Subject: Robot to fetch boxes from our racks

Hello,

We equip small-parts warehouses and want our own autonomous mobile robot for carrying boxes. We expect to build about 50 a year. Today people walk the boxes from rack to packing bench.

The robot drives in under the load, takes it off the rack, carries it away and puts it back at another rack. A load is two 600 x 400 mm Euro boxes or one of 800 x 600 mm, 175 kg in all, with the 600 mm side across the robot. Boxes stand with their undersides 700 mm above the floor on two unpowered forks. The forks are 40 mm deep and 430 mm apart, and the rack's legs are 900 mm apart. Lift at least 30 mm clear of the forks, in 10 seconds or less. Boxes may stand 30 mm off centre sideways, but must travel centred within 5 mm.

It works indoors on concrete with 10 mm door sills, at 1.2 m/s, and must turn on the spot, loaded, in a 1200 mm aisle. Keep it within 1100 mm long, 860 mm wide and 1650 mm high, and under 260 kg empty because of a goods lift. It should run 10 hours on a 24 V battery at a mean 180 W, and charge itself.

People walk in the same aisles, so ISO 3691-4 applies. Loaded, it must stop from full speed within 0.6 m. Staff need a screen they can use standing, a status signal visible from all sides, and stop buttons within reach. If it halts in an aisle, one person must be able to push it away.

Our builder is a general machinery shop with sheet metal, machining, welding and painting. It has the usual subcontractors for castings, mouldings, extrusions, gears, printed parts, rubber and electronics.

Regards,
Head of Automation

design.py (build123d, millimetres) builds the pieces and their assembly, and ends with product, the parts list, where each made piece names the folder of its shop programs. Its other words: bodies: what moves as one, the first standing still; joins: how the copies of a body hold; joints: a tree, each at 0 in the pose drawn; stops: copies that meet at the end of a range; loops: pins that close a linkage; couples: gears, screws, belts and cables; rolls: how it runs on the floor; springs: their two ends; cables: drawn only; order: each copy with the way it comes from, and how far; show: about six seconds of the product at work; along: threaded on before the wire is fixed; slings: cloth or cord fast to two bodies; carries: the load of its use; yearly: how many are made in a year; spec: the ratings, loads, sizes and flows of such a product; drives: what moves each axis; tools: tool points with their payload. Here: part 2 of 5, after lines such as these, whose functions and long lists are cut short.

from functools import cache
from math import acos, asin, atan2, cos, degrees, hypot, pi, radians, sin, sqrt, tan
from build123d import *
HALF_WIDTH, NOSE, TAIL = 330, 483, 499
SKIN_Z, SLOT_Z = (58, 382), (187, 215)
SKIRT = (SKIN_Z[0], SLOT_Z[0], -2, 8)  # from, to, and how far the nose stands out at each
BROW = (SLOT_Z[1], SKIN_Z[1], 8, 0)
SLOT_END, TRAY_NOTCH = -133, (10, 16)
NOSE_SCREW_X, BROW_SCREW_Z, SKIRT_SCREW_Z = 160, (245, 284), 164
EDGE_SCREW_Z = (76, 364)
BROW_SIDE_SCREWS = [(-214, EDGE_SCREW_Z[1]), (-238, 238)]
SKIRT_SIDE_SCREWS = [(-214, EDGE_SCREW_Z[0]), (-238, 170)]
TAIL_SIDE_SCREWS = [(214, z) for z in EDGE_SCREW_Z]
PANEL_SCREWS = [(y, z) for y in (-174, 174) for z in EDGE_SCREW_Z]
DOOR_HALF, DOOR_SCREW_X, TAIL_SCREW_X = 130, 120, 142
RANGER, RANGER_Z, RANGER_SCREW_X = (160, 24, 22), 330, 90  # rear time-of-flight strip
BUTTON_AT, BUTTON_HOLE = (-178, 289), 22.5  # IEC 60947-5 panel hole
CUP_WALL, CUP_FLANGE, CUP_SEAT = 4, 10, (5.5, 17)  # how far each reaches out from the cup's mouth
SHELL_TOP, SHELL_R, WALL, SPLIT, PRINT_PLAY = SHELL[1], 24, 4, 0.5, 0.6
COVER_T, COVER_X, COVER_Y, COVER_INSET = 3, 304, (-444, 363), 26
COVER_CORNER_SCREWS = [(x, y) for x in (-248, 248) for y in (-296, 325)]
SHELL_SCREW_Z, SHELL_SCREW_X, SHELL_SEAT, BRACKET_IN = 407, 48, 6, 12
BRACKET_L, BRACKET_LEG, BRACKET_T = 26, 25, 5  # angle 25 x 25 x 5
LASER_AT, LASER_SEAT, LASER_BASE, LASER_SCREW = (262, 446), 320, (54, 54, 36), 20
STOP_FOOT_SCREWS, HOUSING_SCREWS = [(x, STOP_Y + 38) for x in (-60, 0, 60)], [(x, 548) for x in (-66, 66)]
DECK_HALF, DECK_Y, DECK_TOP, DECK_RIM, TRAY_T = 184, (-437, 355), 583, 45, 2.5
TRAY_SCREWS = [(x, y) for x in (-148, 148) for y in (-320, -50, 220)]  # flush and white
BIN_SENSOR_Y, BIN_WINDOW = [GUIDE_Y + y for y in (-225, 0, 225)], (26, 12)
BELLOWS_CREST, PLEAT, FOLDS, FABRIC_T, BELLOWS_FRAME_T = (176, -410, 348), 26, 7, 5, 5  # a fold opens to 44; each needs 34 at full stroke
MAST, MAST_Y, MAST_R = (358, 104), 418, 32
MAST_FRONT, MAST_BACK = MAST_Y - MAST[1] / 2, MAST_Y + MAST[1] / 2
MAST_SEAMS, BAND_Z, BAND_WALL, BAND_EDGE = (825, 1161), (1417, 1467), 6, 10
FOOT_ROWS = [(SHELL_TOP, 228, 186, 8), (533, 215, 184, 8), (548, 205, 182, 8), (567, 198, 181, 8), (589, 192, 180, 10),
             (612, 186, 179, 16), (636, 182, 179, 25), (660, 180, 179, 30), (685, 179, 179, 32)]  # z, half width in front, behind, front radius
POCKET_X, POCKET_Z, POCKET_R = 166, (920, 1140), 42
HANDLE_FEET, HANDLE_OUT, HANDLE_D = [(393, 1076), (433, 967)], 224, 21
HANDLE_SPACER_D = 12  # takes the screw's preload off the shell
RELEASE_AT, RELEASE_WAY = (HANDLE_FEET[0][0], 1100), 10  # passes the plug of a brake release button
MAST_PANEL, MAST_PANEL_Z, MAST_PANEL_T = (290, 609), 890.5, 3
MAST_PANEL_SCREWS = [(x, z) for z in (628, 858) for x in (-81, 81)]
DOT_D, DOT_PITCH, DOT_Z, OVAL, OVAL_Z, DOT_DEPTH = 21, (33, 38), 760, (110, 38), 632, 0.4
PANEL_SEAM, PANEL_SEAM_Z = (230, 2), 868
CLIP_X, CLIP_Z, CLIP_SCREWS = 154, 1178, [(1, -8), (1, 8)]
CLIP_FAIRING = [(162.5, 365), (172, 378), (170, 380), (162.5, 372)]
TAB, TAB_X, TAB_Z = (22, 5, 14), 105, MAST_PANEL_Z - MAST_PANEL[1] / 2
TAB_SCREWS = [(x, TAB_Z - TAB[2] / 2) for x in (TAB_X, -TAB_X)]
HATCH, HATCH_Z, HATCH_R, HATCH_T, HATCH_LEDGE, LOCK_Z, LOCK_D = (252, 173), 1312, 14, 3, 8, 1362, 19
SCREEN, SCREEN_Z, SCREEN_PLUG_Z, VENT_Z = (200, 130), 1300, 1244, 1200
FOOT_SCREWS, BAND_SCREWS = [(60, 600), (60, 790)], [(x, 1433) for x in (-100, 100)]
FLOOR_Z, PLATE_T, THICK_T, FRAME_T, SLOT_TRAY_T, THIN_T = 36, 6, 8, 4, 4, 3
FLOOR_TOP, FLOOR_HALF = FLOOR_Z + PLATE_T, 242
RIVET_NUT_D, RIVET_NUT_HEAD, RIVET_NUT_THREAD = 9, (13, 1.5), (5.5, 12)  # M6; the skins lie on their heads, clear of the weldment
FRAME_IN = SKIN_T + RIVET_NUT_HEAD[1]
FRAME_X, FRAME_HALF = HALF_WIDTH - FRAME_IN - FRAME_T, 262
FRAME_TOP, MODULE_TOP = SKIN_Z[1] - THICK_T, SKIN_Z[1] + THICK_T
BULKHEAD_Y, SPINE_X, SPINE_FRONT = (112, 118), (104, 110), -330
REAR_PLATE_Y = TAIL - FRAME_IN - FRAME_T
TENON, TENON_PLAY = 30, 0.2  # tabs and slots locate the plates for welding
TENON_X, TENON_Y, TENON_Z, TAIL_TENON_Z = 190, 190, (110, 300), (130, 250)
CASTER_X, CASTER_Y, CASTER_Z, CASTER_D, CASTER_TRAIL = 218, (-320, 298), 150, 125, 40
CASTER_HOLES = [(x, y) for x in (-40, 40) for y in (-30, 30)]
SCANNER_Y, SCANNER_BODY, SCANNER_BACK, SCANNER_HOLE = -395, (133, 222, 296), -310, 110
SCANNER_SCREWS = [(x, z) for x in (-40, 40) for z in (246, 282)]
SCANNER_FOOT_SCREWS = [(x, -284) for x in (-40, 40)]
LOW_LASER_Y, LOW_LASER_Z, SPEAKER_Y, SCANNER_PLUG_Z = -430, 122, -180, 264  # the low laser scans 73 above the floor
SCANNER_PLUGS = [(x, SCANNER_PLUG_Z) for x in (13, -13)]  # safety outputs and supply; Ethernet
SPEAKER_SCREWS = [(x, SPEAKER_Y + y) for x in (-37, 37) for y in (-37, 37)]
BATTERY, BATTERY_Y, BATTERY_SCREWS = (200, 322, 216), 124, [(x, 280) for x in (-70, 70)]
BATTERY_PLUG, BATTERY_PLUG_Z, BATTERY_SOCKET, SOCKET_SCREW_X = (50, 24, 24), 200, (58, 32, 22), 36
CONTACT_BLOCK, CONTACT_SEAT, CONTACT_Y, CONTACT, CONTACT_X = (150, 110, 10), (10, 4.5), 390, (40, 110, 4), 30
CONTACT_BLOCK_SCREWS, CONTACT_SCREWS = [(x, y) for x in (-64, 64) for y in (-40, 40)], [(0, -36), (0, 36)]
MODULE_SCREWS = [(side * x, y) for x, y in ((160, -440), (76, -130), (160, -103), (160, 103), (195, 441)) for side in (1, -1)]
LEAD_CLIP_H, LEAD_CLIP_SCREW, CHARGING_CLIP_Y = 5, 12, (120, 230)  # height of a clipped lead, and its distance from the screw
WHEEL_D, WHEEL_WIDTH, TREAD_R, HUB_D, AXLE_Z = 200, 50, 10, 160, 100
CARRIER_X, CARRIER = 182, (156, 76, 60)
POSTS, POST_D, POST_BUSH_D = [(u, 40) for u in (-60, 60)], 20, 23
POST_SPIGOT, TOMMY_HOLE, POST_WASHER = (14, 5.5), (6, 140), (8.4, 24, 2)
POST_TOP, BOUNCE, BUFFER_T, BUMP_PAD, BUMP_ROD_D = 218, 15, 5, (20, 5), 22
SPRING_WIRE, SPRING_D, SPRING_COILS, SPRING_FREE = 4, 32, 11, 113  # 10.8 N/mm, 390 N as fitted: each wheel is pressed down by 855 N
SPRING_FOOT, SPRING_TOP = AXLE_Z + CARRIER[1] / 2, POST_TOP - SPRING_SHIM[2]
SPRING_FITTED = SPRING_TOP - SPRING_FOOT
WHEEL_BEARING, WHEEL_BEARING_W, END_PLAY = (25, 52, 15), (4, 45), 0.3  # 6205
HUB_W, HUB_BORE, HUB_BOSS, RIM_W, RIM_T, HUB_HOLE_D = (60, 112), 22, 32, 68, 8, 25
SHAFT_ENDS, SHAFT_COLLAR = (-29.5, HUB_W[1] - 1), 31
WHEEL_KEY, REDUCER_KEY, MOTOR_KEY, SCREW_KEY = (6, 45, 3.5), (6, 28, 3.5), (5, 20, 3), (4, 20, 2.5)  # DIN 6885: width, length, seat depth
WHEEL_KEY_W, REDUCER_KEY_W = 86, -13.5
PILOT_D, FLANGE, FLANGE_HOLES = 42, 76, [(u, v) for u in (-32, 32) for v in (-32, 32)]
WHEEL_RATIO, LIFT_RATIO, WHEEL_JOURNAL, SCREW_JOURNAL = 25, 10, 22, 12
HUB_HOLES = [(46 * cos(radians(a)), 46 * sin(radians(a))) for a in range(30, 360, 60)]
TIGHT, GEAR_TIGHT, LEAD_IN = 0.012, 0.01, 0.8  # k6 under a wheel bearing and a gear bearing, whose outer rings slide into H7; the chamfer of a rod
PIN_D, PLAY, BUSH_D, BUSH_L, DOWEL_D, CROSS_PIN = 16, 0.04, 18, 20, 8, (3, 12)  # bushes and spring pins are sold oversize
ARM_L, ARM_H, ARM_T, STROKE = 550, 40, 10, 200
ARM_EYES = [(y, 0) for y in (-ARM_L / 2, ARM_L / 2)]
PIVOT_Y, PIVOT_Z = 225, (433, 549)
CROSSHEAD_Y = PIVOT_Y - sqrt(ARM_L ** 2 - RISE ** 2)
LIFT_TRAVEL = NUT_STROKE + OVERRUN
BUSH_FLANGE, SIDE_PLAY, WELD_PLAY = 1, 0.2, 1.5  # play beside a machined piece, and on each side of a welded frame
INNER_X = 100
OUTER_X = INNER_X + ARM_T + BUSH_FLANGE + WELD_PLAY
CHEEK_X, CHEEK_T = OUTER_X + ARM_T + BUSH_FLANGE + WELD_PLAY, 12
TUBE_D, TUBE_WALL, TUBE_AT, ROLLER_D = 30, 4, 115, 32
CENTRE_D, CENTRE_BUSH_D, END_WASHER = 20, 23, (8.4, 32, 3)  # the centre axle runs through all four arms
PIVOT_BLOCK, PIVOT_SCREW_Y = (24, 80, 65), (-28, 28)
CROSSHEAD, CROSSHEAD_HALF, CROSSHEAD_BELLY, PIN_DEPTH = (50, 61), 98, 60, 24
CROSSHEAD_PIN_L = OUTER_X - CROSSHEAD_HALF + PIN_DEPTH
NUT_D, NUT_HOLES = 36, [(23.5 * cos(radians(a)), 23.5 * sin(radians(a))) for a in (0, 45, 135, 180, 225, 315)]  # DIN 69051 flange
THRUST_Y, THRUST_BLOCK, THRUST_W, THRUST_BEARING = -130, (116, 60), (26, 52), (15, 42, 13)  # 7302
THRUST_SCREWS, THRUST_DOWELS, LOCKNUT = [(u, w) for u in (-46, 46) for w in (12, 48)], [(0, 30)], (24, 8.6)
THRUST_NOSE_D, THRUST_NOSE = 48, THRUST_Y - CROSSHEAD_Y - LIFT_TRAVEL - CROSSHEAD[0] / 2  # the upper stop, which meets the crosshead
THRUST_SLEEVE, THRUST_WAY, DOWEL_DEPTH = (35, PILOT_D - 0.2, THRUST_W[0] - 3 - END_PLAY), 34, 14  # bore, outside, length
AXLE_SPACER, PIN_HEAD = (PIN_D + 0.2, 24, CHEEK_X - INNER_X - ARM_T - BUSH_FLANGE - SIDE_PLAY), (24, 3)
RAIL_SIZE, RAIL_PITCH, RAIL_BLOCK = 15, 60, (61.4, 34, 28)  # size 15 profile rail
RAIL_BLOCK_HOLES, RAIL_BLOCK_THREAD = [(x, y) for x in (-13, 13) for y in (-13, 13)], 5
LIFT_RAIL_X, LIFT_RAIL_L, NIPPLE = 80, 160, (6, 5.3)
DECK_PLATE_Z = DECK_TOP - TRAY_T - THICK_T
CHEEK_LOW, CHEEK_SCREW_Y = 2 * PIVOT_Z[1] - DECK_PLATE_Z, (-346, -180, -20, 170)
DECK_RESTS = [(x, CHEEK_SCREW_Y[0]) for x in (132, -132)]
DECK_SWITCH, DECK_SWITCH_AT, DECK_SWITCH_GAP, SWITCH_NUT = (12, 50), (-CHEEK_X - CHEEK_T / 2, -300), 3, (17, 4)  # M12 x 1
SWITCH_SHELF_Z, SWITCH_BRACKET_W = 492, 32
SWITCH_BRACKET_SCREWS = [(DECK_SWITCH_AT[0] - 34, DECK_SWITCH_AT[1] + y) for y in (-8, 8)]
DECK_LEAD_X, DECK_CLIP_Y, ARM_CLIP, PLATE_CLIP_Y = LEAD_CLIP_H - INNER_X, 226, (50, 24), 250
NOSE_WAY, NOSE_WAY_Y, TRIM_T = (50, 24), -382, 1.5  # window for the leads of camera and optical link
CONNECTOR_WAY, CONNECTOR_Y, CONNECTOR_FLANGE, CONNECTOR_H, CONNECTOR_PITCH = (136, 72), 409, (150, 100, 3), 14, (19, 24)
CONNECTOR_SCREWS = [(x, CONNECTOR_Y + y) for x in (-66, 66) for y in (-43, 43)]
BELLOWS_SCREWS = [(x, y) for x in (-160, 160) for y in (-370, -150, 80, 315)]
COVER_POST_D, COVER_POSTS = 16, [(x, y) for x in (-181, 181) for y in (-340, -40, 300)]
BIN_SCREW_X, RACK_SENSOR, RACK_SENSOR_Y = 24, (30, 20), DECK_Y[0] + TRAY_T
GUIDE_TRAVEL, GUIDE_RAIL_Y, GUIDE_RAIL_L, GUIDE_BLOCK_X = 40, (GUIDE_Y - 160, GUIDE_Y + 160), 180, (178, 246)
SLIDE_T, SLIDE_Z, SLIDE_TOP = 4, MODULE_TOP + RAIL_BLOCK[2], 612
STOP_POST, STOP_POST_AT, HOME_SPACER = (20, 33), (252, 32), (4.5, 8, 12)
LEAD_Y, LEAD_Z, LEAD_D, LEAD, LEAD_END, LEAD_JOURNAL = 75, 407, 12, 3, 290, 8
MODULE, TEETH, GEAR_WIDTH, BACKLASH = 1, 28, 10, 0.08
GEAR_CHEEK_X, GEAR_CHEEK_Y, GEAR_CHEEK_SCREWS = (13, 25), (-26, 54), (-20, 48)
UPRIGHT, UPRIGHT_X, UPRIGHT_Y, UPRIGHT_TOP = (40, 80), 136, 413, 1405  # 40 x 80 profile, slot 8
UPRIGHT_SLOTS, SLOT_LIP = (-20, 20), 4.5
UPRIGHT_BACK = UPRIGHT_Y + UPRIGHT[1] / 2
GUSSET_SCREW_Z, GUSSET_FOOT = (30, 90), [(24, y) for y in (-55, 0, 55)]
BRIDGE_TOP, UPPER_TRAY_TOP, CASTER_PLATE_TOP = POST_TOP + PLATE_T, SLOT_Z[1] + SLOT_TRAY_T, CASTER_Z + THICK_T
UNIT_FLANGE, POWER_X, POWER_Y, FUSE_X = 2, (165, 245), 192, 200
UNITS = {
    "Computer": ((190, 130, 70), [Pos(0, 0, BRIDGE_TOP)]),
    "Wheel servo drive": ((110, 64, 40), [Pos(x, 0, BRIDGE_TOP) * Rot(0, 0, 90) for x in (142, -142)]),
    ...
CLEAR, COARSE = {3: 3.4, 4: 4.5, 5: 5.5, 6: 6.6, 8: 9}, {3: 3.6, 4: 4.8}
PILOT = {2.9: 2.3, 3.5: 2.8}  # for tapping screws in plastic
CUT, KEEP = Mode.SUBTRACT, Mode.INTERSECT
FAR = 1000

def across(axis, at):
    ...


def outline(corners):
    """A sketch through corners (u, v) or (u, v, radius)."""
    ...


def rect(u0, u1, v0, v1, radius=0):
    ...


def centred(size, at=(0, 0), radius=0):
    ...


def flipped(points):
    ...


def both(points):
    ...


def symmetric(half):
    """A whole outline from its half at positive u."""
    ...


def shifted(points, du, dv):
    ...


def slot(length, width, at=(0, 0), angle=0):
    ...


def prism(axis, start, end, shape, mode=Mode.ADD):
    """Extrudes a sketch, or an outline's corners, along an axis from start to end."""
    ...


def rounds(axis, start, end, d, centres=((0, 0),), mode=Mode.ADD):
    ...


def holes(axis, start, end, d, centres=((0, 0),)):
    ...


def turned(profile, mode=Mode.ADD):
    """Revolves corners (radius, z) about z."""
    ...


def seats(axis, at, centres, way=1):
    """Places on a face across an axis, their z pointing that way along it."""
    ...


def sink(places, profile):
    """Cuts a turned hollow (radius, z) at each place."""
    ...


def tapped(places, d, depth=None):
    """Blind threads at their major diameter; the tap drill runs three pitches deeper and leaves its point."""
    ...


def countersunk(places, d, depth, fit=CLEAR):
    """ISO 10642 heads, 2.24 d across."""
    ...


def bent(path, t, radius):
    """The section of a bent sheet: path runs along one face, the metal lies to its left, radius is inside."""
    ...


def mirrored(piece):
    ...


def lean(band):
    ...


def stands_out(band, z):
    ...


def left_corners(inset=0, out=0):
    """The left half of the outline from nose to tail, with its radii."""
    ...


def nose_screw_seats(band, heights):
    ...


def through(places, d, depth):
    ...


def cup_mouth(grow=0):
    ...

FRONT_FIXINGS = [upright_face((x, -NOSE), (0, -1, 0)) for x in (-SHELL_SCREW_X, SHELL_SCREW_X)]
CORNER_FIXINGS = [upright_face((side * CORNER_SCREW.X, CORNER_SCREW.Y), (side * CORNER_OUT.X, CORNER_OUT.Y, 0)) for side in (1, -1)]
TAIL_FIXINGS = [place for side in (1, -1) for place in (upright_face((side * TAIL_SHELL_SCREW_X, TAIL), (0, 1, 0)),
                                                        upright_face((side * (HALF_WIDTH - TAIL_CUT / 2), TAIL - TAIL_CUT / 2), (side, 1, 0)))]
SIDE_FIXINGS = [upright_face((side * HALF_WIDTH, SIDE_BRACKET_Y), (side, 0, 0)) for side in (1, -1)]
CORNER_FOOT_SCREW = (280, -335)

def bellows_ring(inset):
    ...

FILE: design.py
def make_bellows_frame():
    """Its upper end frame."""
    with BuildPart() as frame:
        prism("z", -BELLOWS_FRAME_T, 0, bellows_ring(6))
        prism("z", -BELLOWS_FRAME_T, 0, bellows_ring(PLEAT + FABRIC_T), CUT)
        holes("z", -BELLOWS_FRAME_T, 0, 4, BELLOWS_SCREWS)
        prism("y", -FAR, 0, rect(-3, 3, 1 - BELLOWS_FRAME_T, 0), CUT)  # way for the rack sensor's lead
    return frame.part


# ==== Mast
def mast_section(inset=0):
    return centred((MAST[0] - 2 * inset, MAST[1] - 2 * inset), (0, MAST_Y), MAST_R - inset)


def mast_tube(z0, z1):
    prism("z", z0, z1, mast_section())
    prism("z", z0, z1, mast_section(WALL), CUT)


def spigot(z, way):
    """Stands out of a mast section's end at z, into the middle section."""
    prism("z", z - 6 * way, z, mast_section(1))
    prism("z", z, z + 10 * way, mast_section(WALL + PRINT_PLAY))
    prism("z", z - 6 * way, z + 10 * way, mast_section(WALL + PRINT_PLAY + 2), CUT)
    for side in (1, -1):
        prism("z", z - 6 * way, z + 10 * way, centred((UPRIGHT[0] + 1, UPRIGHT[1] + 1), (side * UPRIGHT_X, UPRIGHT_Y), 3), CUT)


def panel_bosses(centres):
    rounds("y", MAST_FRONT + 1, MAST_FRONT + 13, 10, centres)
    holes("y", MAST_FRONT, MAST_FRONT + 12, PILOT[3.5], centres)


@cache
def make_left_mast_foot():
    """Flares out onto the shell, most in front."""
    def flare(side, depth):
        return [across("z", z) * outline(symmetric([(front - side, MAST_FRONT + depth, max(r - depth, 3)), (back - side, MAST_BACK - depth, MAST_R - depth)]))
                for z, front, back, r in FOOT_ROWS]
    with BuildPart() as foot:
        loft(flare(0, 0))
        loft(flare(WALL + 1, WALL), mode=CUT)
        mast_tube(FOOT_ROWS[-1][0], MAST_SEAMS[0])
        spigot(MAST_SEAMS[0], 1)
        split(bisect_by=Plane.YZ.offset(SPLIT / 2))
        panel_bosses(MAST_PANEL_SCREWS[1:2] + TAB_SCREWS[:1])
        rounds("y", UPRIGHT_BACK + FRAME_T, MAST_BACK - 1, 16, FOOT_SCREWS)
        holes("y", UPRIGHT_BACK, MAST_BACK, CLEAR[4], FOOT_SCREWS)
        holes("y", MAST_BACK - 1, MAST_BACK, 9, FOOT_SCREWS)
    return foot.part


def make_right_mast_foot():
    return mirrored(make_left_mast_foot())


def make_mast_middle():
    """Has the handles' pockets."""
    (low, high), (pocket_low, pocket_high), side = MAST_SEAMS, POCKET_Z, MAST[0] / 2
    upright_side = UPRIGHT_X + UPRIGHT[0] / 2
    pocket = [(side + 9, pocket_low - 2), (POCKET_X, pocket_low + 1, 12), (POCKET_X, pocket_high - 20, 24), (side + 9, pocket_high + 13)]
    with BuildPart() as scoop:
        prism("y", 0, FAR, pocket)
        prism("x", 0, FAR, [(MAST_FRONT - 1, pocket_low - 1, POCKET_R), (MAST_BACK + 1, pocket_low - 1, POCKET_R), (MAST_BACK + 1, high), (MAST_Y + 10, high),
                            (MAST_FRONT - 1, pocket_high - 28, 15)], KEEP)
    pockets = [scoop.part, mirrored(scoop.part)]
    with BuildPart() as shell:
        prism("z", low, high, mast_section())
        prism("z", low, pocket_low - 6, mast_section(WALL), CUT)
        prism("z", high - 14, high, mast_section(WALL), CUT)
        prism("z", pocket_low - 6, high - 14, centred((2 * (POCKET_X - WALL), MAST[1] - 2 * WALL), (0, MAST_Y), 16), CUT)
        for way in (1, -1):
            prism("z", 0, 2 * FAR, centred((UPRIGHT[0] + 1, UPRIGHT[1] + 1), (way * UPRIGHT_X, UPRIGHT_Y), 3), CUT)
            rounds("x", way * upright_side, way * (POCKET_X - 1), 24, HANDLE_FEET)
        add(pockets, mode=CUT)
        holes("x", -FAR, FAR, HANDLE_SPACER_D + PRINT_PLAY, HANDLE_FEET)
        prism("y", MAST_FRONT, MAST_Y, rect(-100, 100, low + 55, high - 14, 12), CUT)  # service opening behind the panel
        holes("x", -FAR, FAR, RELEASE_WAY, [RELEASE_AT])
        panel_bosses(MAST_PANEL_SCREWS[2:])
    return shell.part


def make_mast_head():
    """Hatch in front, screen behind."""
    ledge = MAST_FRONT + HATCH_T
    with BuildPart() as shell:
        mast_tube(MAST_SEAMS[1], BAND_Z[0])
        spigot(MAST_SEAMS[1], -1)
        prism("y", ledge, ledge + 3, centred((HATCH[0] + 16, HATCH[1] + 16), (0, HATCH_Z), HATCH_R + 8))
        prism("y", MAST_FRONT, ledge, centred((HATCH[0] + 4, HATCH[1] + 4), (0, HATCH_Z), HATCH_R + 2), CUT)
        prism("y", MAST_FRONT, MAST_Y, centred([size - 2 * HATCH_LEDGE for size in HATCH], (0, HATCH_Z), 8), CUT)
        prism("y", MAST_Y, MAST_BACK, centred((SCREEN[0] + 1, SCREEN[1] + 1), (0, SCREEN_Z), 6), CUT)
        for x in range(-48, 49, 8):  # lets out warm air and the buzzer's sound
            prism("y", MAST_Y, MAST_BACK, slot(30, 3, (x, VENT_Z), 90), CUT)
        for fairing in (CLIP_FAIRING, flipped(CLIP_FAIRING)):  # runs the panel's clips out into the corners
            prism("z", MAST_SEAMS[1], CLIP_Z + 14, fairing)
        clip_screws = both(shifted(CLIP_SCREWS, CLIP_X, CLIP_Z))
        rounds("y", ledge, UPRIGHT_Y - UPRIGHT[1] / 2 - PRINT_PLAY, 8, clip_screws)
        holes("y", MAST_FRONT, MAST_FRONT + 10, PILOT[2.9], clip_screws)
    return shell.part


def make_hatch():
    """Two hooks reach 10 down behind the sill, and stay the unlocked hatch at 20 degrees; the lock's cam turns behind the lintel."""
    lug = shifted([(0, 9), (4.2, 9), (5.6, 6.5), (3.3, -2), (6, -2), (9.5, 7), (7, 14), (0, 14)], HATCH_T, -HATCH[1] / 2)
    opening = [size - 2 * HATCH_LEDGE - 1 for size in HATCH]
    with BuildPart() as hatch:
        prism("y", HATCH_T, HATCH_T + 2.5, centred(opening, radius=8))  # a lip locates it
        prism("y", HATCH_T, HATCH_T + 2.5, centred([size - 6 for size in opening], radius=5), CUT)
        prism("y", 0, HATCH_T, centred(HATCH, radius=HATCH_R))
        fillet(hatch.faces().sort_by(Axis.Y)[0].edges(), HATCH_T / 2)
        for x in (-70, 50):
            prism("x", x, x + 20, lug)
        prism("y", 0, HATCH_T, lock_section(0.3, LOCK_Z - HATCH_Z), CUT)
    return hatch.part


def lock_section(play=0, z=0):
    """The double-D hole of a 19 mm cam lock."""
    with BuildSketch() as section:
        with Locations((0, z)):
            Circle(LOCK_D / 2 + play / 2)
            Rectangle(16 + play, 30, mode=KEEP)
    return section.sketch


DOTS = [(column * DOT_PITCH[0], DOT_Z + (row + column % 2 / 2) * DOT_PITCH[1]) for column in range(-2, 3) for row in range(-2, 3 - column % 2)]


def make_mast_panel():
    """Takes the rub of the bins."""
    with BuildPart() as panel:
        prism("y", -MAST_PANEL_T, 0, centred(MAST_PANEL, (0, MAST_PANEL_Z), 20))
        holes("y", -MAST_PANEL_T, DOT_DEPTH - MAST_PANEL_T, DOT_D, DOTS)
        prism("y", -MAST_PANEL_T, DOT_DEPTH - MAST_PANEL_T, slot(*OVAL, (0, OVAL_Z)), CUT)
        prism("y", -MAST_PANEL_T, DOT_DEPTH - MAST_PANEL_T, slot(*PANEL_SEAM, (0, PANEL_SEAM_Z)), CUT)
        holes("y", -MAST_PANEL_T, 0, 4, MAST_PANEL_SCREWS)
    return panel.part


def make_panel_clip():
    """Holds a top corner of the mast panel; even about its middle height."""
    edge = MAST_PANEL[0] / 2 + SPLIT - CLIP_X
    with BuildPart() as clip:
        prism("z", -14, 14, [(edge - 4, -MAST_PANEL_T), (edge - 4, -MAST_PANEL_T - 3, 1), (edge + 3, -MAST_PANEL_T - 3, 1), (edge + 4, -MAST_PANEL_T),
                             (8, -MAST_PANEL_T, 2), (8, 5), (edge, 5), (edge, -MAST_PANEL_T)])
        prism("z", -14, 14, shifted(mast_section(), -CLIP_X, -MAST_FRONT), CUT)
        holes("y", -10, 10, CLEAR[3], CLIP_SCREWS)
    return clip.part


def make_panel_tab():
    """Holds the mast panel's lower edge, which is z = 0."""
    width, thick, height = TAB
    with BuildPart() as tab:
        prism("x", -width / 2, width / 2, [(0, -height), (0, -0.3), (-MAST_PANEL_T, -0.3), (-MAST_PANEL_T, 4), (1 - thick, 4), (-thick, 2), (-thick, -height, 1)])
        holes("y", -thick, 0, 4, [(0, -height / 2)])
    return tab.part


def make_light_band():
    height = BAND_Z[1] - BAND_Z[0]
    with BuildPart() as band:
        prism("z", 0, height, shifted(mast_section(-1), 0, -MAST_Y))
        fillet(band.faces().sort_by(Axis.Z)[-1].edges(), BAND_EDGE)
        prism("z", 0, height - BAND_WALL, shifted(mast_section(BAND_WALL - 1), 0, -MAST_Y), CUT)
        holes("z", 0, height, BUTTON_HOLE)
        holes("y", 0, FAR, CLEAR[4], shifted(BAND_SCREWS, 0, -BAND_Z[0]))
    return band.part


def make_handle():
    """A bow handle with a push button at its upper foot. Its feet stand on x = 0, the lower one down z; even about y = 0."""
    span, out = hypot(*(a - b for a, b in zip(*HANDLE_FEET))), HANDLE_OUT - POCKET_X
    with BuildPart() as handle:
        with BuildLine(Plane.XZ) as bow:
            FilletPolyline((0, 0), (out - 22, 0), (out, -18), (out, 18 - span), (out - 18, -span), (0, -span), radius=18)
        with BuildSketch(Plane.YZ):
            Circle(HANDLE_D / 2)
        sweep(path=bow.line)
        prism("x", 0, 26, slot(52, 28, (0, 13), 90))
        rounds("x", 26, 29, 16, [(0, 25)])
        holes("x", 0, out + HANDLE_D, CLEAR[6], [(0, 0), (0, -span)])
        holes("x", 10, out + HANDLE_D, 11, [(0, 0), (0, -span)])
    return handle.part


# ==== Chassis: laser-cut plates, welded
WHEEL_AXES = [Rot(0, 0, turn) * Pos(CARRIER_X, 0, AXLE_Z) * Plane.YZ.location for turn in (0, 180)]
POST_XY = [(side * (CARRIER_X + w), side * u) for side in (1, -1) for u, w in POSTS]
BUMP_XY = [(side * (CARRIER_X + POSTS[0][1]), 0) for side in (1, -1)]
SIDE_SKIN_SCREWS = BROW_SIDE_SCREWS + SKIRT_SIDE_SCREWS + TAIL_SIDE_SCREWS + PANEL_SCREWS
TAIL_SKIN_SCREWS = [(side * x, z) for side in (1, -1) for x in (DOOR_SCREW_X, TAIL_SCREW_X) for z in EDGE_SCREW_Z]
SOCKET_SCREWS = both([(SOCKET_SCREW_X, BATTERY_PLUG_Z)])


def unit_holes(size):
    """The holes in a boxed unit's flanges: one a flange, or two if it is wide."""
    across_it = (0,) if size[1] < 50 else (12 - size[1] / 2, size[1] / 2 - 12)
    return [(side * (size[0] / 2 + 7), v) for side in (-1, 1) for v in across_it]


def unit_seats(*names):
    return [place * Pos(u, v, UNIT_FLANGE) for name in names for place in UNITS[name][1] for u, v in unit_holes(UNITS[name][0])]


def plan(places):
    return [(place.position.X, place.position.Y) for place in places]


def tenons(axis, t, spans, centres, along_u=True, mode=Mode.ADD):
    """Tabs on a plate that is t thick along an axis. Each lies across one of the spans, and along u (or v) at one of the centres. Cut, they are slots with play."""
    play = TENON_PLAY * (mode == CUT)
    for span in spans:
        for centre in centres:
            long, short = (centre - TENON / 2 - play, centre + TENON / 2 + play), (min(span) - play, max(span) + play)
            prism(axis, *t, rect(*long, *short) if along_u else rect(*short, *long), mode)


def either(span):
    return [span, [-end for end in span]]


SIDE_FRAME_X, CASTER_PLATE_Z = (FRAME_X, FRAME_X + FRAME_T), (CASTER_Z, CASTER_PLATE_TOP)
SLOT_TRAY_Z = [(SLOT_Z[0] - SLOT_TRAY_T, SLOT_Z[0]), (SLOT_Z[1], UPPER_TRAY_TOP)]


def make_floor_plate():
    tongue, wing = SPINE_X[1] + 4, BULKHEAD_Y[1] + 8
    with BuildPart() as plate:
        prism("z", 0, PLATE_T, symmetric([(tongue, -244, 10), (tongue, -wing, 10), (FLOOR_HALF, -wing, 6), (FLOOR_HALF, wing, 6), (tongue, wing, 10),
                                          (tongue, REAR_PLATE_Y, 3)]))
        tenons("z", (0, PLATE_T), either(BULKHEAD_Y), (-TENON_X, TENON_X), mode=CUT)
        holes("z", 0, PLATE_T, POST_SPIGOT[0], POST_XY)  # reamed after welding
        holes("z", 0, PLATE_T, 76, [(0, SPEAKER_Y)])
        holes("z", 0, PLATE_T, CLEAR[4], SPEAKER_SCREWS)
        holes("z", 0, PLATE_T, 5, shifted(CONTACT_BLOCK_SCREWS, 0, CONTACT_Y))
        prism("z", 0, PLATE_T, rect(-50, 50, 50, 100, 12), CUT)  # charging leads
        holes("z", 0, PLATE_T, 4, both([(CONTACT_X + LEAD_CLIP_SCREW, y) for y in CHARGING_CLIP_Y]))
    return plate.part


def make_bulkhead():
    """The bar across the rear one carries the battery's socket."""
    bar = (BATTERY_PLUG_Z - 22, BATTERY_PLUG_Z + 22)
    with BuildPart() as plate:
        prism("y", 0, PLATE_T, symmetric([(FLOOR_HALF - 4, FLOOR_TOP), (FLOOR_HALF + 14, SKIN_Z[0] + 2, 10), (FRAME_X, SKIN_Z[0] + 2), (FRAME_X, FRAME_TOP)]))
        tenons("y", (0, PLATE_T), [(FLOOR_Z, FLOOR_TOP)], (-TENON_X, TENON_X))
        tenons("y", (0, PLATE_T), either(SIDE_FRAME_X), TENON_Z, False)
        tenons("y", (0, PLATE_T), either(SPINE_X), TENON_Z, False, CUT)
        for window in (rect(-80, 80, 75, bar[0], 20), rect(-80, 80, bar[1], 345, 20), rect(135, 295, 240, 345, 20), rect(-295, -135, 240, 345, 20)):
            prism("y", 0, PLATE_T, window, CUT)
        prism("y", 0, PLATE_T, centred((BATTERY_PLUG[0] + 4, BATTERY_PLUG[1] + 4), (0, BATTERY_PLUG_Z), 3), CUT)
        holes("y", 0, PLATE_T, 4, SOCKET_SCREWS)
    return plate.part


def make_front_spine():
    """Rises through the slot only in the scanner's blind wedge."""
    under_tray = SLOT_Z[0] - SLOT_TRAY_T
    with BuildPart() as plate:
        prism("x", 0, PLATE_T, [(-BULKHEAD_Y[1], FLOOR_TOP), (-238, FLOOR_TOP), (SPINE_FRONT, 104, 40), (-468, 116, 6), (-468, under_tray),
                                (SPINE_FRONT, under_tray), (SPINE_FRONT, FRAME_TOP), (-BULKHEAD_Y[1], FRAME_TOP)])
        prism("x", 0, PLATE_T, rect(SPINE_FRONT + 30, -BULKHEAD_Y[1] - 30, 240, 345, 20), CUT)
        tenons("x", (0, PLATE_T), either(BULKHEAD_Y)[1:], TENON_Z, False)
        tenons("x", (0, PLATE_T), [CASTER_PLATE_Z], [CASTER_Y[0]], mode=CUT)
    return plate.part


def make_rear_spine():
    """A wall of the battery bay."""
    with BuildPart() as plate:
        prism("x", 0, PLATE_T, rect(BULKHEAD_Y[1], REAR_PLATE_Y, FLOOR_TOP, FRAME_TOP))
        for window in (rect(148, 275, 175, 345, 20), [(300, 175, 20), (420, 175, 20), (420, 302, 8), (450, 302, 8), (450, 345, 20), (300, 345, 20)]):
            prism("x", 0, PLATE_T, window, CUT)
        tenons("x", (0, PLATE_T), [BULKHEAD_Y], TENON_Z, False)
        tenons("x", (0, PLATE_T), [(REAR_PLATE_Y, REAR_PLATE_Y + FRAME_T)], TAIL_TENON_Z, False)
        tenons("x", (0, PLATE_T), [CASTER_PLATE_Z], [CASTER_Y[1]], mode=CUT)
    return plate.part


def caster_shelf(y):
    """Spans from spine to side frame, and takes a caster that far from the drive axle."""
    faces = (-THICK_T / 2, THICK_T / 2)
    with BuildPart() as plate:
        prism("z", *faces, [(SPINE_X[1], BULKHEAD_Y[1]), (FRAME_X, BULKHEAD_Y[1]), (FRAME_X, FRAME_HALF - 6), (CASTER_X + 56, y + 48, 15), (SPINE_X[1], y + 48)])
        tenons("z", faces, [SPINE_X], [y], False)
        tenons("z", faces, [SIDE_FRAME_X], [TENON_Y], False)
        holes("z", *faces, 8, shifted(CASTER_HOLES, CASTER_X, y))
    return plate.part


def make_front_caster_plate():
    return caster_shelf(-CASTER_Y[0])


def make_rear_caster_plate():
    """Also carries the contactors and the motor fuses, or main relay and logic fuses."""
    with BuildPart() as plate:
        add(caster_shelf(CASTER_Y[1]))
        holes("z", -THICK_T, THICK_T, 4, plan(unit_seats("Contactor", "Motor fuse block")))
    return plate.part


def make_side_frame():
    with BuildPart() as plate:
        low = SKIN_Z[0] + 2
        prism("x", 0, FRAME_T, [(-FRAME_HALF, low, 6), (-106, low, 4), (-106, 325, 40), (106, 325, 40), (106, low, 4), (FRAME_HALF, low, 6), (FRAME_HALF, FRAME_TOP),
                                (-FRAME_HALF, FRAME_TOP),
                                (-FRAME_HALF, SLOT_Z[1]), (SLOT_END, SLOT_Z[1], 12), (SLOT_END, SLOT_Z[0], 12), (-FRAME_HALF, SLOT_Z[0])])
        prism("x", 0, FRAME_T, cup_mouth(CUP_FLANGE + 1), CUT)
        prism("x", 0, FRAME_T, rect(140, 236, 180, 335, 20), CUT)
        tenons("x", (0, FRAME_T), [(FRAME_TOP, SKIN_Z[1] - 1)], (-TENON_Y, TENON_Y))
        tenons("x", (0, FRAME_T), either(BULKHEAD_Y), TENON_Z, False, CUT)
        tenons("x", (0, FRAME_T), [CASTER_PLATE_Z], (-TENON_Y, TENON_Y), mode=CUT)
        tenons("x", (0, FRAME_T), SLOT_TRAY_Z, [-TENON_Y], mode=CUT)
        holes("x", 0, FRAME_T, RIVET_NUT_D, SIDE_SKIN_SCREWS)  # drilled after welding, in one jig with those of nose and tail
    return plate.part


def make_cup_seat():
    """Welded behind the side frame, it takes a blow on the stop button."""
    with BuildPart() as seat:
        prism("x", 0, FRAME_T, cup_mouth(CUP_SEAT[1]))
        prism("x", 0, FRAME_T, cup_mouth(CUP_SEAT[0]), CUT)
    return seat.part


def make_rear_plate():
    low = SKIN_Z[0] + 2
    with BuildPart() as plate:
        prism("y", 0, FRAME_T, symmetric([(SPINE_X[0], 298, 6), (SPINE_X[0], low), (154, low, 4), (154, FRAME_TOP)]))
        tenons("y", (0, FRAME_T), either(SPINE_X), TAIL_TENON_Z, False, CUT)
        prism("y", 0, FRAME_T, centred((RANGER[0] + 2, RANGER[1] + 2), (0, RANGER_Z), 2), CUT)
        holes("y", 0, FRAME_T, RIVET_NUT_D, TAIL_SKIN_SCREWS)
        holes("y", 0, FRAME_T, 4, both([(RANGER_SCREW_X, RANGER_Z)]))
    return plate.part


def make_battery_bar():
    z = BATTERY_SCREWS[0][1]
    with BuildPart() as bar:
        prism("y", 0, PLATE_T, rect(-SPINE_X[0], SPINE_X[0], z - 20, z + 20))
        holes("y", 0, PLATE_T, 6, BATTERY_SCREWS)
    return bar.part


def make_nose_plate():
    """The low laser hangs from it."""
    with BuildPart() as plate:
        prism("z", 0, PLATE_T, rect(-SPINE_X[0], SPINE_X[0], -28, 28))
        holes("z", 0, PLATE_T, CLEAR[4], both([(LASER_SCREW, 0)]))
        holes("z", 0, PLATE_T, 14)
    return plate.part


def slot_tray(band, face_z, way, tip_z, screw_heights):
    """A wall of the scanner's slot, its face at face_z; its flange turns away from the slot and takes the skin's screws."""
    nose, side = left_corners(FRAME_IN, SKIRT[3])[:2]
    behind_skin = lambda z: (FRAME_IN * hypot(1, lean(band)) - NOSE - stands_out(band, z), z)
    flange_half, root, back = NOSE_SCREW_X + 12, -NOSE + 6, face_z + way * SLOT_TRAY_T
    path = [(root, face_z), behind_skin(face_z), behind_skin(tip_z)]
    with BuildPart() as tray:
        prism("z", face_z, back, symmetric([nose, side, (side[0], -FRAME_HALF - 1), (FRAME_X, -FRAME_HALF - 1), (FRAME_X, -BULKHEAD_Y[1])]))
        prism("z", face_z, back, rect(-flange_half - 4, flange_half + 4, -FAR, root), CUT)
        prism("x", -flange_half, flange_half, bent(path[::-way], SLOT_TRAY_T, SLOT_TRAY_T))
        spine_slot = rect(SPINE_X[0], SPINE_X[1] + 0.4, SPINE_FRONT - 0.5, 0)
        for each in (spine_slot, flipped(spine_slot)):
            prism("z", face_z, back, each, CUT)
        tenons("z", (face_z, back), either(SIDE_FRAME_X), [-TENON_Y], False)
        holes("z", face_z, back, SCANNER_HOLE, [(0, SCANNER_Y)])
        through(nose_screw_seats(band, screw_heights), RIVET_NUT_D, FRAME_IN + SLOT_TRAY_T + 1)
    return tray.part


def make_lower_slot_tray():
    notch = rect(FRAME_X - TRAY_NOTCH[0], FAR, -FRAME_HALF - 1, TRAY_NOTCH[1] - FRAME_HALF)
    with BuildPart() as tray:
        add(slot_tray(SKIRT, SLOT_Z[0], -1, SKIRT_SCREW_Z - 14, [SKIRT_SCREW_Z]))
        for each in (notch, flipped(notch)):
            prism("z", 0, SLOT_Z[0], each, CUT)
    return tray.part


def make_upper_slot_tray():
    with BuildPart() as tray:
        add(slot_tray(BROW, SLOT_Z[1], 1, BROW_SCREW_Z[1] + 14, BROW_SCREW_Z))
        holes("z", SLOT_Z[1], UPPER_TRAY_TOP, 4, plan(unit_seats("Safety controller", "Brake relay", "Brake chopper", "Converter", "Reserve battery")) + SCANNER_FOOT_SCREWS)
    return tray.part


def make_top_frame():
    """The load bars, solid under the lift's thrust block; the base's electrics go in through its windows."""
    front_side = [(126, -130, 12), (126, -405, 12), (225, -405, 20), (302, -350, 20), (302, -130, 12)]
    rear_side = [(126, 130, 12), (302, 130, 12), (302, 306, 20), (153, 455, 12), (126, 455, 12)]
    with BuildPart() as frame:
        prism("z", 0, THICK_T, symmetric(left_corners(FRAME_IN)))
        tenons("z", (0, THICK_T), either(SIDE_FRAME_X), (-TENON_Y, TENON_Y), False, CUT)
        for window in (rect(-304, 304, -92, 92, 12), rect(-88, 88, -458, -215, 12), rect(-98, 98, 130, 476, 12), front_side, flipped(front_side), rear_side,
                       flipped(rear_side)):
            prism("z", 0, THICK_T, window, CUT)
        holes("z", 0, THICK_T, 8, MODULE_SCREWS)
        holes("z", 0, THICK_T, 18, THRUST_XY)
    return frame.part


def make_scanner_bracket():
    with BuildPart() as bracket:
        prism("x", -55, 55, bent([(SCANNER_BACK, SCANNER_BODY[2]), (SCANNER_BACK, UPPER_TRAY_TOP), (SCANNER_BACK + 38, UPPER_TRAY_TOP)], THIN_T, THIN_T))
        holes("y", SCANNER_BACK, SCANNER_BACK + THIN_T, CLEAR[5], SCANNER_SCREWS)
        holes("z", UPPER_TRAY_TOP, UPPER_TRAY_TOP + THIN_T, CLEAR[4], SCANNER_FOOT_SCREWS)
        holes("y", SCANNER_BACK, SCANNER_BACK + THIN_T, 20, SCANNER_PLUGS)
    return bracket.part

def make_contact_block():
    """Insulates the charging contacts; its top is z = 0."""
    with BuildPart() as block:
        prism("z", -CONTACT_BLOCK[2], 0, centred(CONTACT_BLOCK[:2]))
        holes("z", -CONTACT_BLOCK[2], 0, CLEAR[5], CONTACT_BLOCK_SCREWS)
        holes("z", -CONTACT_BLOCK[2], -CONTACT_SEAT[1], CONTACT_SEAT[0], CONTACT_BLOCK_SCREWS)
        holes("z", -CONTACT_BLOCK[2], 0, 4, both(shifted(CONTACT_SCREWS, CONTACT_X, 0)))
    return block.part


def make_charging_contact():
    with BuildPart() as contact:
        prism("z", 0, CONTACT[2], centred(CONTACT[:2], radius=8))
        countersunk(seats("z", 0, CONTACT_SCREWS, -1), 4, CONTACT[2])
    return contact.part


# ==== Drive units, along their own z but for the tread
def keyseat(key, shaft_d, at):
    width, length, depth = key
    prism("x", shaft_d / 2 - depth, shaft_d, slot(length, width, (0, at), 90), CUT)


def keyway(key, shaft_d, z0, z1):
    width, _, depth = key
    prism("z", z0, z1, rect(0, shaft_d / 2 - depth + width + 0.3, -width / 2, width / 2), CUT)


def make_wheel_carrier():
    """Holds the wheel's bearings and the reducer, and slides on two posts."""
    length, height, width = CARRIER
    seat, floor = WHEEL_BEARING[1] / 2, WHEEL_BEARING_W[0] - END_PLAY
    with BuildPart() as carrier:
        prism("z", 0, width, centred((length, height)))
        turned([(0, 0), (PILOT_D / 2, 0), (PILOT_D / 2, floor), (seat, floor), (seat, width - 0.5), (seat + 0.5, width), (0, width)], CUT)
        holes("y", -height / 2, height / 2, POST_BUSH_D, POSTS)
        tapped(seats("z", 0, FLANGE_HOLES, -1) + seats("z", width, FLANGE_HOLES), 5)
    return carrier.part


def make_bearing_cap():
    with BuildPart() as cap:
        prism("z", 0, THIN_T, centred((FLANGE, FLANGE), radius=7))
        holes("z", 0, THIN_T, 45)
        holes("z", 0, THIN_T, CLEAR[5], FLANGE_HOLES)
    return cap.part


def make_wheel_shaft():
    """The end screw draws the hub against the outer bearing's ring."""
    journal, seat, hub = (WHEEL_JOURNAL - PLAY) / 2, (WHEEL_BEARING[0] + TIGHT) / 2, (HUB_BORE - PLAY) / 2
    (inner, outer), (start, end), collar = WHEEL_BEARING_W, SHAFT_ENDS, SHAFT_COLLAR / 2
    with BuildPart() as shaft:
        turned([(0, start), (journal - 0.5, start), (journal, start + 0.5), (journal, inner - 1), (seat - 0.5, inner - 1), (seat, inner - 0.5),
                (seat, inner + WHEEL_BEARING[2]),
                (collar, inner + WHEEL_BEARING[2]), (collar, outer), (seat, outer), (seat, HUB_W[0] - 1), (seat - 0.5, HUB_W[0] - 0.5), (hub, HUB_W[0] - 0.5),
                (hub, end - 0.5), (hub - 0.5, end), (0, end)])
        keyseat(REDUCER_KEY, WHEEL_JOURNAL, REDUCER_KEY_W)
        keyseat(WHEEL_KEY, HUB_BORE, WHEEL_KEY_W)
        tapped([Pos(0, 0, end)], 8)
    return shaft.part


def make_wheel_hub():
    rim, outer = HUB_D / 2, RIM_W + WHEEL_WIDTH
    with BuildPart() as hub:
        turned([(HUB_BORE / 2, HUB_W[0] + 0.5), (HUB_BORE / 2 + 0.5, HUB_W[0]), (HUB_BOSS / 2, HUB_W[0]), (HUB_BOSS / 2, RIM_W), (rim, RIM_W), (rim, outer),
                (rim - RIM_T, outer), (rim - RIM_T, HUB_W[1], 3), (HUB_BORE / 2, HUB_W[1])])
        keyway(WHEEL_KEY, HUB_BORE, *HUB_W)
        holes("z", RIM_W, HUB_W[1], HUB_HOLE_D, HUB_HOLES)
    return hub.part


def make_tread():
    with BuildPart() as tread:
        turned([(HUB_D / 2, RIM_W), (WHEEL_D / 2, RIM_W, TREAD_R), (WHEEL_D / 2, RIM_W + WHEEL_WIDTH, TREAD_R), (HUB_D / 2, RIM_W + WHEEL_WIDTH)])
    return tread.part


def tapped_rod(d, length, threads):
    """A rod up z from 0, chamfered, with a blind thread in each end."""
    with BuildPart() as rod:
        rounds("z", 0, length, d)
        chamfer(rod.edges().filter_by(GeomType.CIRCLE), LEAD_IN)
        for place, thread in zip((Rot(180, 0, 0), Pos(0, 0, length)), threads):
            if thread:
                tapped([place], thread)
    return rod.part


def make_guide_post():
    """Stands on z = 0, with a spigot in floor plate and bridge; a tommy bar holds it while it is screwed down."""
    length, shank, spigot, reach = POST_TOP - FLOOR_TOP, (POST_D - PLAY) / 2, (POST_SPIGOT[0] - PLAY / 2) / 2, POST_SPIGOT[1]
    foot = [(0, -reach), (spigot - 0.5, -reach), (spigot, 0.5 - reach), (spigot, 0), (shank - LEAD_IN, 0), (shank, LEAD_IN)]
    with BuildPart() as post:
        turned([*foot, *[(r, length - z) for r, z in foot[::-1]]])
        tapped([Pos(0, 0, -reach) * Rot(180, 0, 0), Pos(0, 0, length + reach)], 8)
        holes("y", -POST_D, POST_D, TOMMY_HOLE[0], [(0, TOMMY_HOLE[1])])
    return post.part


def make_bump_rod():
    return tapped_rod(BUMP_ROD_D, POST_TOP - SPRING_FOOT - BOUNCE - BUMP_PAD[1], (None, 8))


def sleeve(bore, outside, length):
    with BuildPart() as ring:
        turned(rect(bore / 2, outside / 2, 0, length))
    return ring.part


def make_droop_buffer():
    return sleeve(POST_D + 0.4, SPRING_D, BUFFER_T)


def make_suspension_spring():
    return sleeve(SPRING_D - 2 * SPRING_WIRE, SPRING_D, SPRING_FITTED)


def make_suspension_bridge():
    """Ties the posts together, takes the springs, and carries computer and wheel drives."""
    with BuildPart() as bridge:
        prism("z", 0, PLATE_T, centred((2 * FLOOR_HALF + 4, CARRIER[0] + 4), radius=10))
        prism("z", 0, PLATE_T, centred((140, 100), radius=20), CUT)
        holes("z", 0, PLATE_T, POST_SPIGOT[0], POST_XY)
        holes("z", 0, PLATE_T, CLEAR[8], BUMP_XY)
        holes("z", 0, PLATE_T, 4, plan(unit_seats("Computer", "Wheel servo drive")))
    return bridge.part


# ==== Lift
LIFT_AXIS = Plane((0, THRUST_Y, PIVOT_Z[0]), x_dir=(1, 0, 0), z_dir=(0, -1, 0)).location
LEAD_AXIS = Plane((0, LEAD_Y, LEAD_Z), x_dir=(0, 1, 0), z_dir=(1, 0, 0)).location
LIFT_RAILS = [Pos(x, CROSSHEAD_Y + LIFT_TRAVEL / 2, MODULE_TOP) * Rot(0, 0, 90) for x in (LIFT_RAIL_X, -LIFT_RAIL_X)]
GUIDE_RAILS = [Pos(side * (sum(GUIDE_BLOCK_X) + GUIDE_TRAVEL) / 2, y, MODULE_TOP) for side in (1, -1) for y in GUIDE_RAIL_Y]
STOP_POSTS = both([STOP_POST_AT])
SHELL_BRACKETS = [place * Pos(0, MODULE_TOP - SHELL_SCREW_Z, -BRACKET_IN) * Rot(0, 180, 0) for place in FRONT_FIXINGS + CORNER_FIXINGS + TAIL_FIXINGS + SIDE_FIXINGS]
BRACKET_FOOT = Pos(0, BRACKET_T, 16) * Rot(-90, 0, 0)
GUSSETS = [Pos(side * (UPRIGHT_X - UPRIGHT[0] / 2), UPRIGHT_Y, MODULE_TOP) * Rot(0, 0, 90 + 90 * side) for side in (1, -1)]
UPRIGHT_ENDS = both([(UPRIGHT_X, UPRIGHT_Y + y) for y in UPRIGHT_SLOTS])
PIVOT_SCREWS = both([(CHEEK_X + PIVOT_BLOCK[0] / 2, PIVOT_Y + y) for y in PIVOT_SCREW_Y])
GEAR_CHEEK_XY = both([(sum(GEAR_CHEEK_X) / 2, LEAD_Y + y) for y in GEAR_CHEEK_SCREWS])
THRUST_XY, THRUST_DOWEL_XY = ([(u, THRUST_Y - w) for u, w in centres] for centres in (THRUST_SCREWS, THRUST_DOWELS))
DOWEL_XY = THRUST_DOWEL_XY + both([(CHEEK_X + PIVOT_BLOCK[0] / 2, PIVOT_Y)])


def rail_holes(length):
    count = round(length / RAIL_PITCH)
    return [((k - (count - 1) / 2) * RAIL_PITCH, 0) for k in range(count)]


RAIL_SEATS = [rail * Pos(x, y, RAIL_SIZE - 5.3) for rails, length in ((LIFT_RAILS, LIFT_RAIL_L), (GUIDE_RAILS, GUIDE_RAIL_L)) for rail in rails
              for x, y in rail_holes(length)]
GUSSET_FOOT_SEATS = [place * Pos(x, y, FRAME_T) for place in GUSSETS for x, y in GUSSET_FOOT]


def make_module_plate():
    with BuildPart() as plate:
        prism("z", 0, THICK_T, symmetric(left_corners(8)))
        for size, y in ((CONNECTOR_WAY, CONNECTOR_Y), (NOSE_WAY, NOSE_WAY_Y)):
            prism("z", 0, THICK_T, centred(size, (0, y), 8), CUT)
        for d, centres in ((CLEAR[8], MODULE_SCREWS + UPRIGHT_ENDS + PIVOT_SCREWS + THRUST_XY), (CLEAR[6], COVER_POSTS + COVER_CORNER_SCREWS + DECK_RESTS), (DOWEL_D, DOWEL_XY),
                           (6, STOP_POSTS + STOP_FOOT_SCREWS + plan(GUSSET_FOOT_SEATS)),
                           (5, plan([place * BRACKET_FOOT for place in SHELL_BRACKETS]) + both([CORNER_FOOT_SCREW]) + GEAR_CHEEK_XY),
                           (4, plan(RAIL_SEATS + unit_seats("Lift servo drive", "Limit switch", "Home switch")) + CONNECTOR_SCREWS + SWITCH_BRACKET_SCREWS
                            + [(DECK_LEAD_X + LEAD_CLIP_SCREW, PLATE_CLIP_Y)])):
            holes("z", 0, THICK_T, d, centres)
    return plate.part


def make_shell_bracket():
    """Stands on y = 0; its face toward the shell is z = 0."""
    with BuildPart() as bracket:
        prism("x", -BRACKET_L / 2, BRACKET_L / 2, rect(0, BRACKET_LEG, 0, BRACKET_LEG))
        prism("x", -BRACKET_L / 2, BRACKET_L / 2, rect(BRACKET_T, BRACKET_LEG, BRACKET_T, BRACKET_LEG), CUT)
        holes("z", 0, BRACKET_T, 5, [(0, SHELL_SCREW_Z - MODULE_TOP)])
        holes("y", 0, BRACKET_T, CLEAR[5], [(0, BRACKET_FOOT.position.Z)])
    return bracket.part


def make_cover_post():
    return tapped_rod(COVER_POST_D, SHELL_TOP - COVER_T - MODULE_TOP, (6, 4))


def make_deck_rest():
    """The lowered deck stands on two, so that the floor's shocks pass the ball screw by."""
    return tapped_rod(COVER_POST_D, CHEEK_LOW - MODULE_TOP, (6, None))


def make_switch_bracket():
    x, y = DECK_SWITCH_AT
    with BuildPart() as bracket:
        prism("y", y - SWITCH_BRACKET_W / 2, y + SWITCH_BRACKET_W / 2,
              bent([(x - 42, MODULE_TOP), (x - 18, MODULE_TOP), (x - 18, SWITCH_SHELF_Z), (x + 12, SWITCH_SHELF_Z)], THIN_T, THIN_T))
        holes("z", SWITCH_SHELF_Z, SWITCH_SHELF_Z + THIN_T, DECK_SWITCH[0] + 0.5, [DECK_SWITCH_AT])
        holes("z", MODULE_TOP, MODULE_TOP + THIN_T, CLEAR[4], SWITCH_BRACKET_SCREWS)
    return bracket.part


def make_stop_post():
    """Stands in a slot of the slide's foot, beside the lead nut."""
    return sleeve(CLEAR[6], *STOP_POST)


def make_scissor_arm():
    with BuildPart() as arm:
        prism("x", 0, ARM_T, slot(ARM_L + ARM_H, ARM_H))
        holes("x", 0, ARM_T, BUSH_D, ARM_EYES)
        holes("x", 0, ARM_T, CENTRE_BUSH_D)
        holes("x", 0, ARM_T, 12, both([(TUBE_AT, 0)]))  # vents the cross tube for welding and plating
        holes("x", 0, ARM_T, 4, shifted([ARM_CLIP], 0, -LEAD_CLIP_SCREW))
    return arm.part


def make_inner_tube():
    return sleeve(TUBE_D - 2 * TUBE_WALL, TUBE_D, 2 * INNER_X)


def make_outer_tube():
    return sleeve(TUBE_D - 2 * TUBE_WALL, TUBE_D, 2 * OUTER_X)


BASE_AXLE_HALF, DECK_AXLE_HALF = (CHEEK_X + t + SIDE_PLAY for t in (PIVOT_BLOCK[0], CHEEK_T))
CENTRE_AXLE_HALF = OUTER_X + ARM_T + WELD_PLAY


def make_base_axle():
    return tapped_rod(PIN_D - PLAY, 2 * BASE_AXLE_HALF, (6, 6))


def make_deck_axle():
    return tapped_rod(PIN_D - PLAY, 2 * DECK_AXLE_HALF, (6, 6))


def make_centre_axle():
    """Takes the couple between inner and outer arms in bending, so that the bushes bear evenly; its end screws are tightened against each other."""
    return tapped_rod(CENTRE_D - PLAY, 2 * CENTRE_AXLE_HALF, (8, 8))


def make_crosshead_pin():
    """Slides into the crosshead, and is clamped on the floor of its seat by a screw through it."""
    shank, head = (PIN_D - PLAY / 2) / 2, PIN_HEAD[0] / 2
    with BuildPart() as pin:
        turned([(0, PIN_HEAD[1]), (head - 0.5, PIN_HEAD[1]), (head, PIN_HEAD[1] - 0.5), (head, 0), (shank, 0), (shank, LEAD_IN - CROSSHEAD_PIN_L),
                (shank - LEAD_IN, -CROSSHEAD_PIN_L), (0, -CROSSHEAD_PIN_L)])
        holes("z", -CROSSHEAD_PIN_L, PIN_HEAD[1], CLEAR[8])
    return pin.part


def make_axle_spacer():
    """Faced to suit its welded frame."""
    return sleeve(*AXLE_SPACER)


def dowel_holes(places):
    sink(places, [(0, 0), (DOWEL_D / 2, 0), (DOWEL_D / 2, -DOWEL_DEPTH), (0, -DOWEL_DEPTH - DOWEL_D / 2 * tan(radians(20)))])


def make_pivot_block():
    thick, length, height = PIVOT_BLOCK
    with BuildPart() as block:
        prism("x", -thick / 2, thick / 2, symmetric([(length / 2, 0), (length / 2, 30, 6), (16, height, 12)]))
        holes("x", -thick, thick, PIN_D, [(0, PIVOT_Z[0] - MODULE_TOP)])
        tapped(seats("z", 0, [(0, y) for y in PIVOT_SCREW_Y], -1), 8)
        dowel_holes(seats("z", 0, [(0, 0)], -1))
    return block.part


def make_crosshead():
    """Carries the ball nut and the inner arms' feet; the nut's axis is its y."""
    (depth, height), half, on_rails = CROSSHEAD, CROSSHEAD_HALF, SLIDE_Z - PIVOT_Z[0]
    seat, ends = PIN_D / 2, seats("x", half, [(0, 0)]) + seats("x", -half, [(0, 0)], -1)
    with BuildPart() as head:
        prism("y", -depth / 2, depth / 2, symmetric([(CROSSHEAD_BELLY, -height / 2), (CROSSHEAD_BELLY, on_rails), (half, on_rails), (half, height / 2)]))
        holes("y", -depth, depth, NUT_D)
        tapped(seats("y", -depth / 2, NUT_HOLES, -1), 6)
        holes("z", on_rails, height, CLEAR[4], both(shifted(RAIL_BLOCK_HOLES, LIFT_RAIL_X, 0)))
        sink(ends, [(0, 0), (seat + 0.5, 0), (seat, -0.5), (seat, -PIN_DEPTH), (0, -PIN_DEPTH)])
        tapped([end * Pos(0, 0, -PIN_DEPTH) for end in ends], 8)
    return head.part


def make_thrust_block():
    """Takes the ball screw's pull; the screw's axis is its z."""
    (width, length), foot = THRUST_BLOCK, MODULE_TOP - PIVOT_Z[0]
    with BuildPart() as block:
        prism("z", 0, length, rect(-width / 2, width / 2, foot, FLANGE / 2))
        rounds("z", length, THRUST_NOSE, THRUST_NOSE_D)
        turned([(0, 0), (PILOT_D / 2 + 0.5, 0), (PILOT_D / 2, 0.5), (PILOT_D / 2, THRUST_W[1]), (0, THRUST_W[1])], CUT)
        holes("z", 0, THRUST_NOSE, THRUST_WAY)
        tapped(seats("z", 0, FLANGE_HOLES, -1), 5)
        tapped(seats("y", foot, THRUST_SCREWS, -1), 8)
        dowel_holes(seats("y", foot, THRUST_DOWELS, -1))
    return block.part


def make_thrust_sleeve():
    """Between the reducer's pilot and the outer rings."""
    return sleeve(*THRUST_SLEEVE)


def roller_slot():
    return slot(round(LIFT_TRAVEL) + ROLLER_D + 4, ROLLER_D + SIDE_PLAY, (round(CROSSHEAD_Y + LIFT_TRAVEL / 2), PIVOT_Z[1] - SIDE_PLAY / 2))


def make_deck_cheek():
    """Pinned to the inner arms behind; the outer arms' roller runs in its slot."""
    z, low = PIVOT_Z[1], CHEEK_LOW
    back = round(CROSSHEAD_Y + LIFT_TRAVEL)
    with BuildPart() as cheek:
        prism("x", -CHEEK_T / 2, CHEEK_T / 2, [(-360, DECK_PLATE_Z), (-360, low, 4), (back + 28, low, 20), (back + 60, z - 4, 20),
                                               (PIVOT_Y - 50, z - 4, 20),
                                               (PIVOT_Y - 22, low + 2, 16), (PIVOT_Y + 24, low + 2, 16), (PIVOT_Y + 24, DECK_PLATE_Z)])
        prism("x", -CHEEK_T, CHEEK_T, roller_slot(), CUT)
        holes("x", -CHEEK_T, CHEEK_T, PIN_D, [(PIVOT_Y, z)])
        tapped(seats("z", DECK_PLATE_Z, [(0, y) for y in CHEEK_SCREW_Y]), 6)
    return cheek.part


CHEEK_SCREWS = both([(CHEEK_X + CHEEK_T / 2, y) for y in CHEEK_SCREW_Y])
DECK_SENSOR_SCREWS = both([(BIN_SCREW_X, y) for y in BIN_SENSOR_Y])


def make_deck_plate():
    with BuildPart() as plate:
        prism("z", 0, THICK_T, rect(5 - DECK_HALF, DECK_HALF - 5, DECK_Y[0] + 5, DECK_Y[1] - 5, 6))
        for y0, y1 in zip([-385, *BIN_SENSOR_Y], [*BIN_SENSOR_Y, DECK_Y[1] - 10]):
            prism("z", 0, THICK_T, rect(-95, 95, y0 + 32, y1 - 32, 20), CUT)
        for y in BIN_SENSOR_Y:
            prism("z", 0, THICK_T, centred(BIN_WINDOW, (0, y), 2), CUT)
        prism("z", 0, THICK_T, rect(-RACK_SENSOR[0] / 2 - 2, RACK_SENSOR[0] / 2 + 2, -FAR, RACK_SENSOR_Y + RACK_SENSOR[1] + 2, 4), CUT)
        countersunk(seats("z", THICK_T, CHEEK_SCREWS), 6, THICK_T)
        countersunk(seats("z", THICK_T, BELLOWS_SCREWS), 4, THICK_T, COARSE)
        holes("z", 0, THICK_T, 4, DECK_SENSOR_SCREWS + [(DECK_LEAD_X + LEAD_CLIP_SCREW, DECK_CLIP_Y)])
        holes("z", 0, THICK_T, 3, TRAY_SCREWS)
    return plate.part


# ==== Centring drive
def spur_gear():
    """Involute teeth of 20 degrees, one on +x."""
    pitch_r, pressure = MODULE * TEETH / 2, radians(20)
    base, root, tip = pitch_r * cos(pressure), pitch_r - 1.25 * MODULE, pitch_r + MODULE
    involute = lambda angle: tan(angle) - angle
    half = lambda r: (pi * MODULE / 2 - BACKLASH) / (2 * pitch_r) + involute(pressure) - involute(acos(min(base / r, 1)))
    radii = [base + (tip - base) * k / 4 for k in range(5)]
    polar = lambda r, angle: (r * cos(angle), r * sin(angle))
    with BuildSketch() as gear:
        with BuildLine():
            for tooth in range(TEETH):
                mid, step = 2 * pi * tooth / TEETH, 2 * pi / TEETH
                for side in (-1, 1):
                    Line(polar(root, mid + side * half(base)), polar(base, mid + side * half(base)))
                    Spline([polar(r, mid + side * half(r)) for r in radii])
                ThreePointArc(polar(tip, mid - half(tip)), polar(tip, mid), polar(tip, mid + half(tip)))
                ThreePointArc(polar(root, mid + half(base)), polar(root, mid + step / 2), polar(root, mid + step - half(base)))
        make_face()
    return gear.sketch
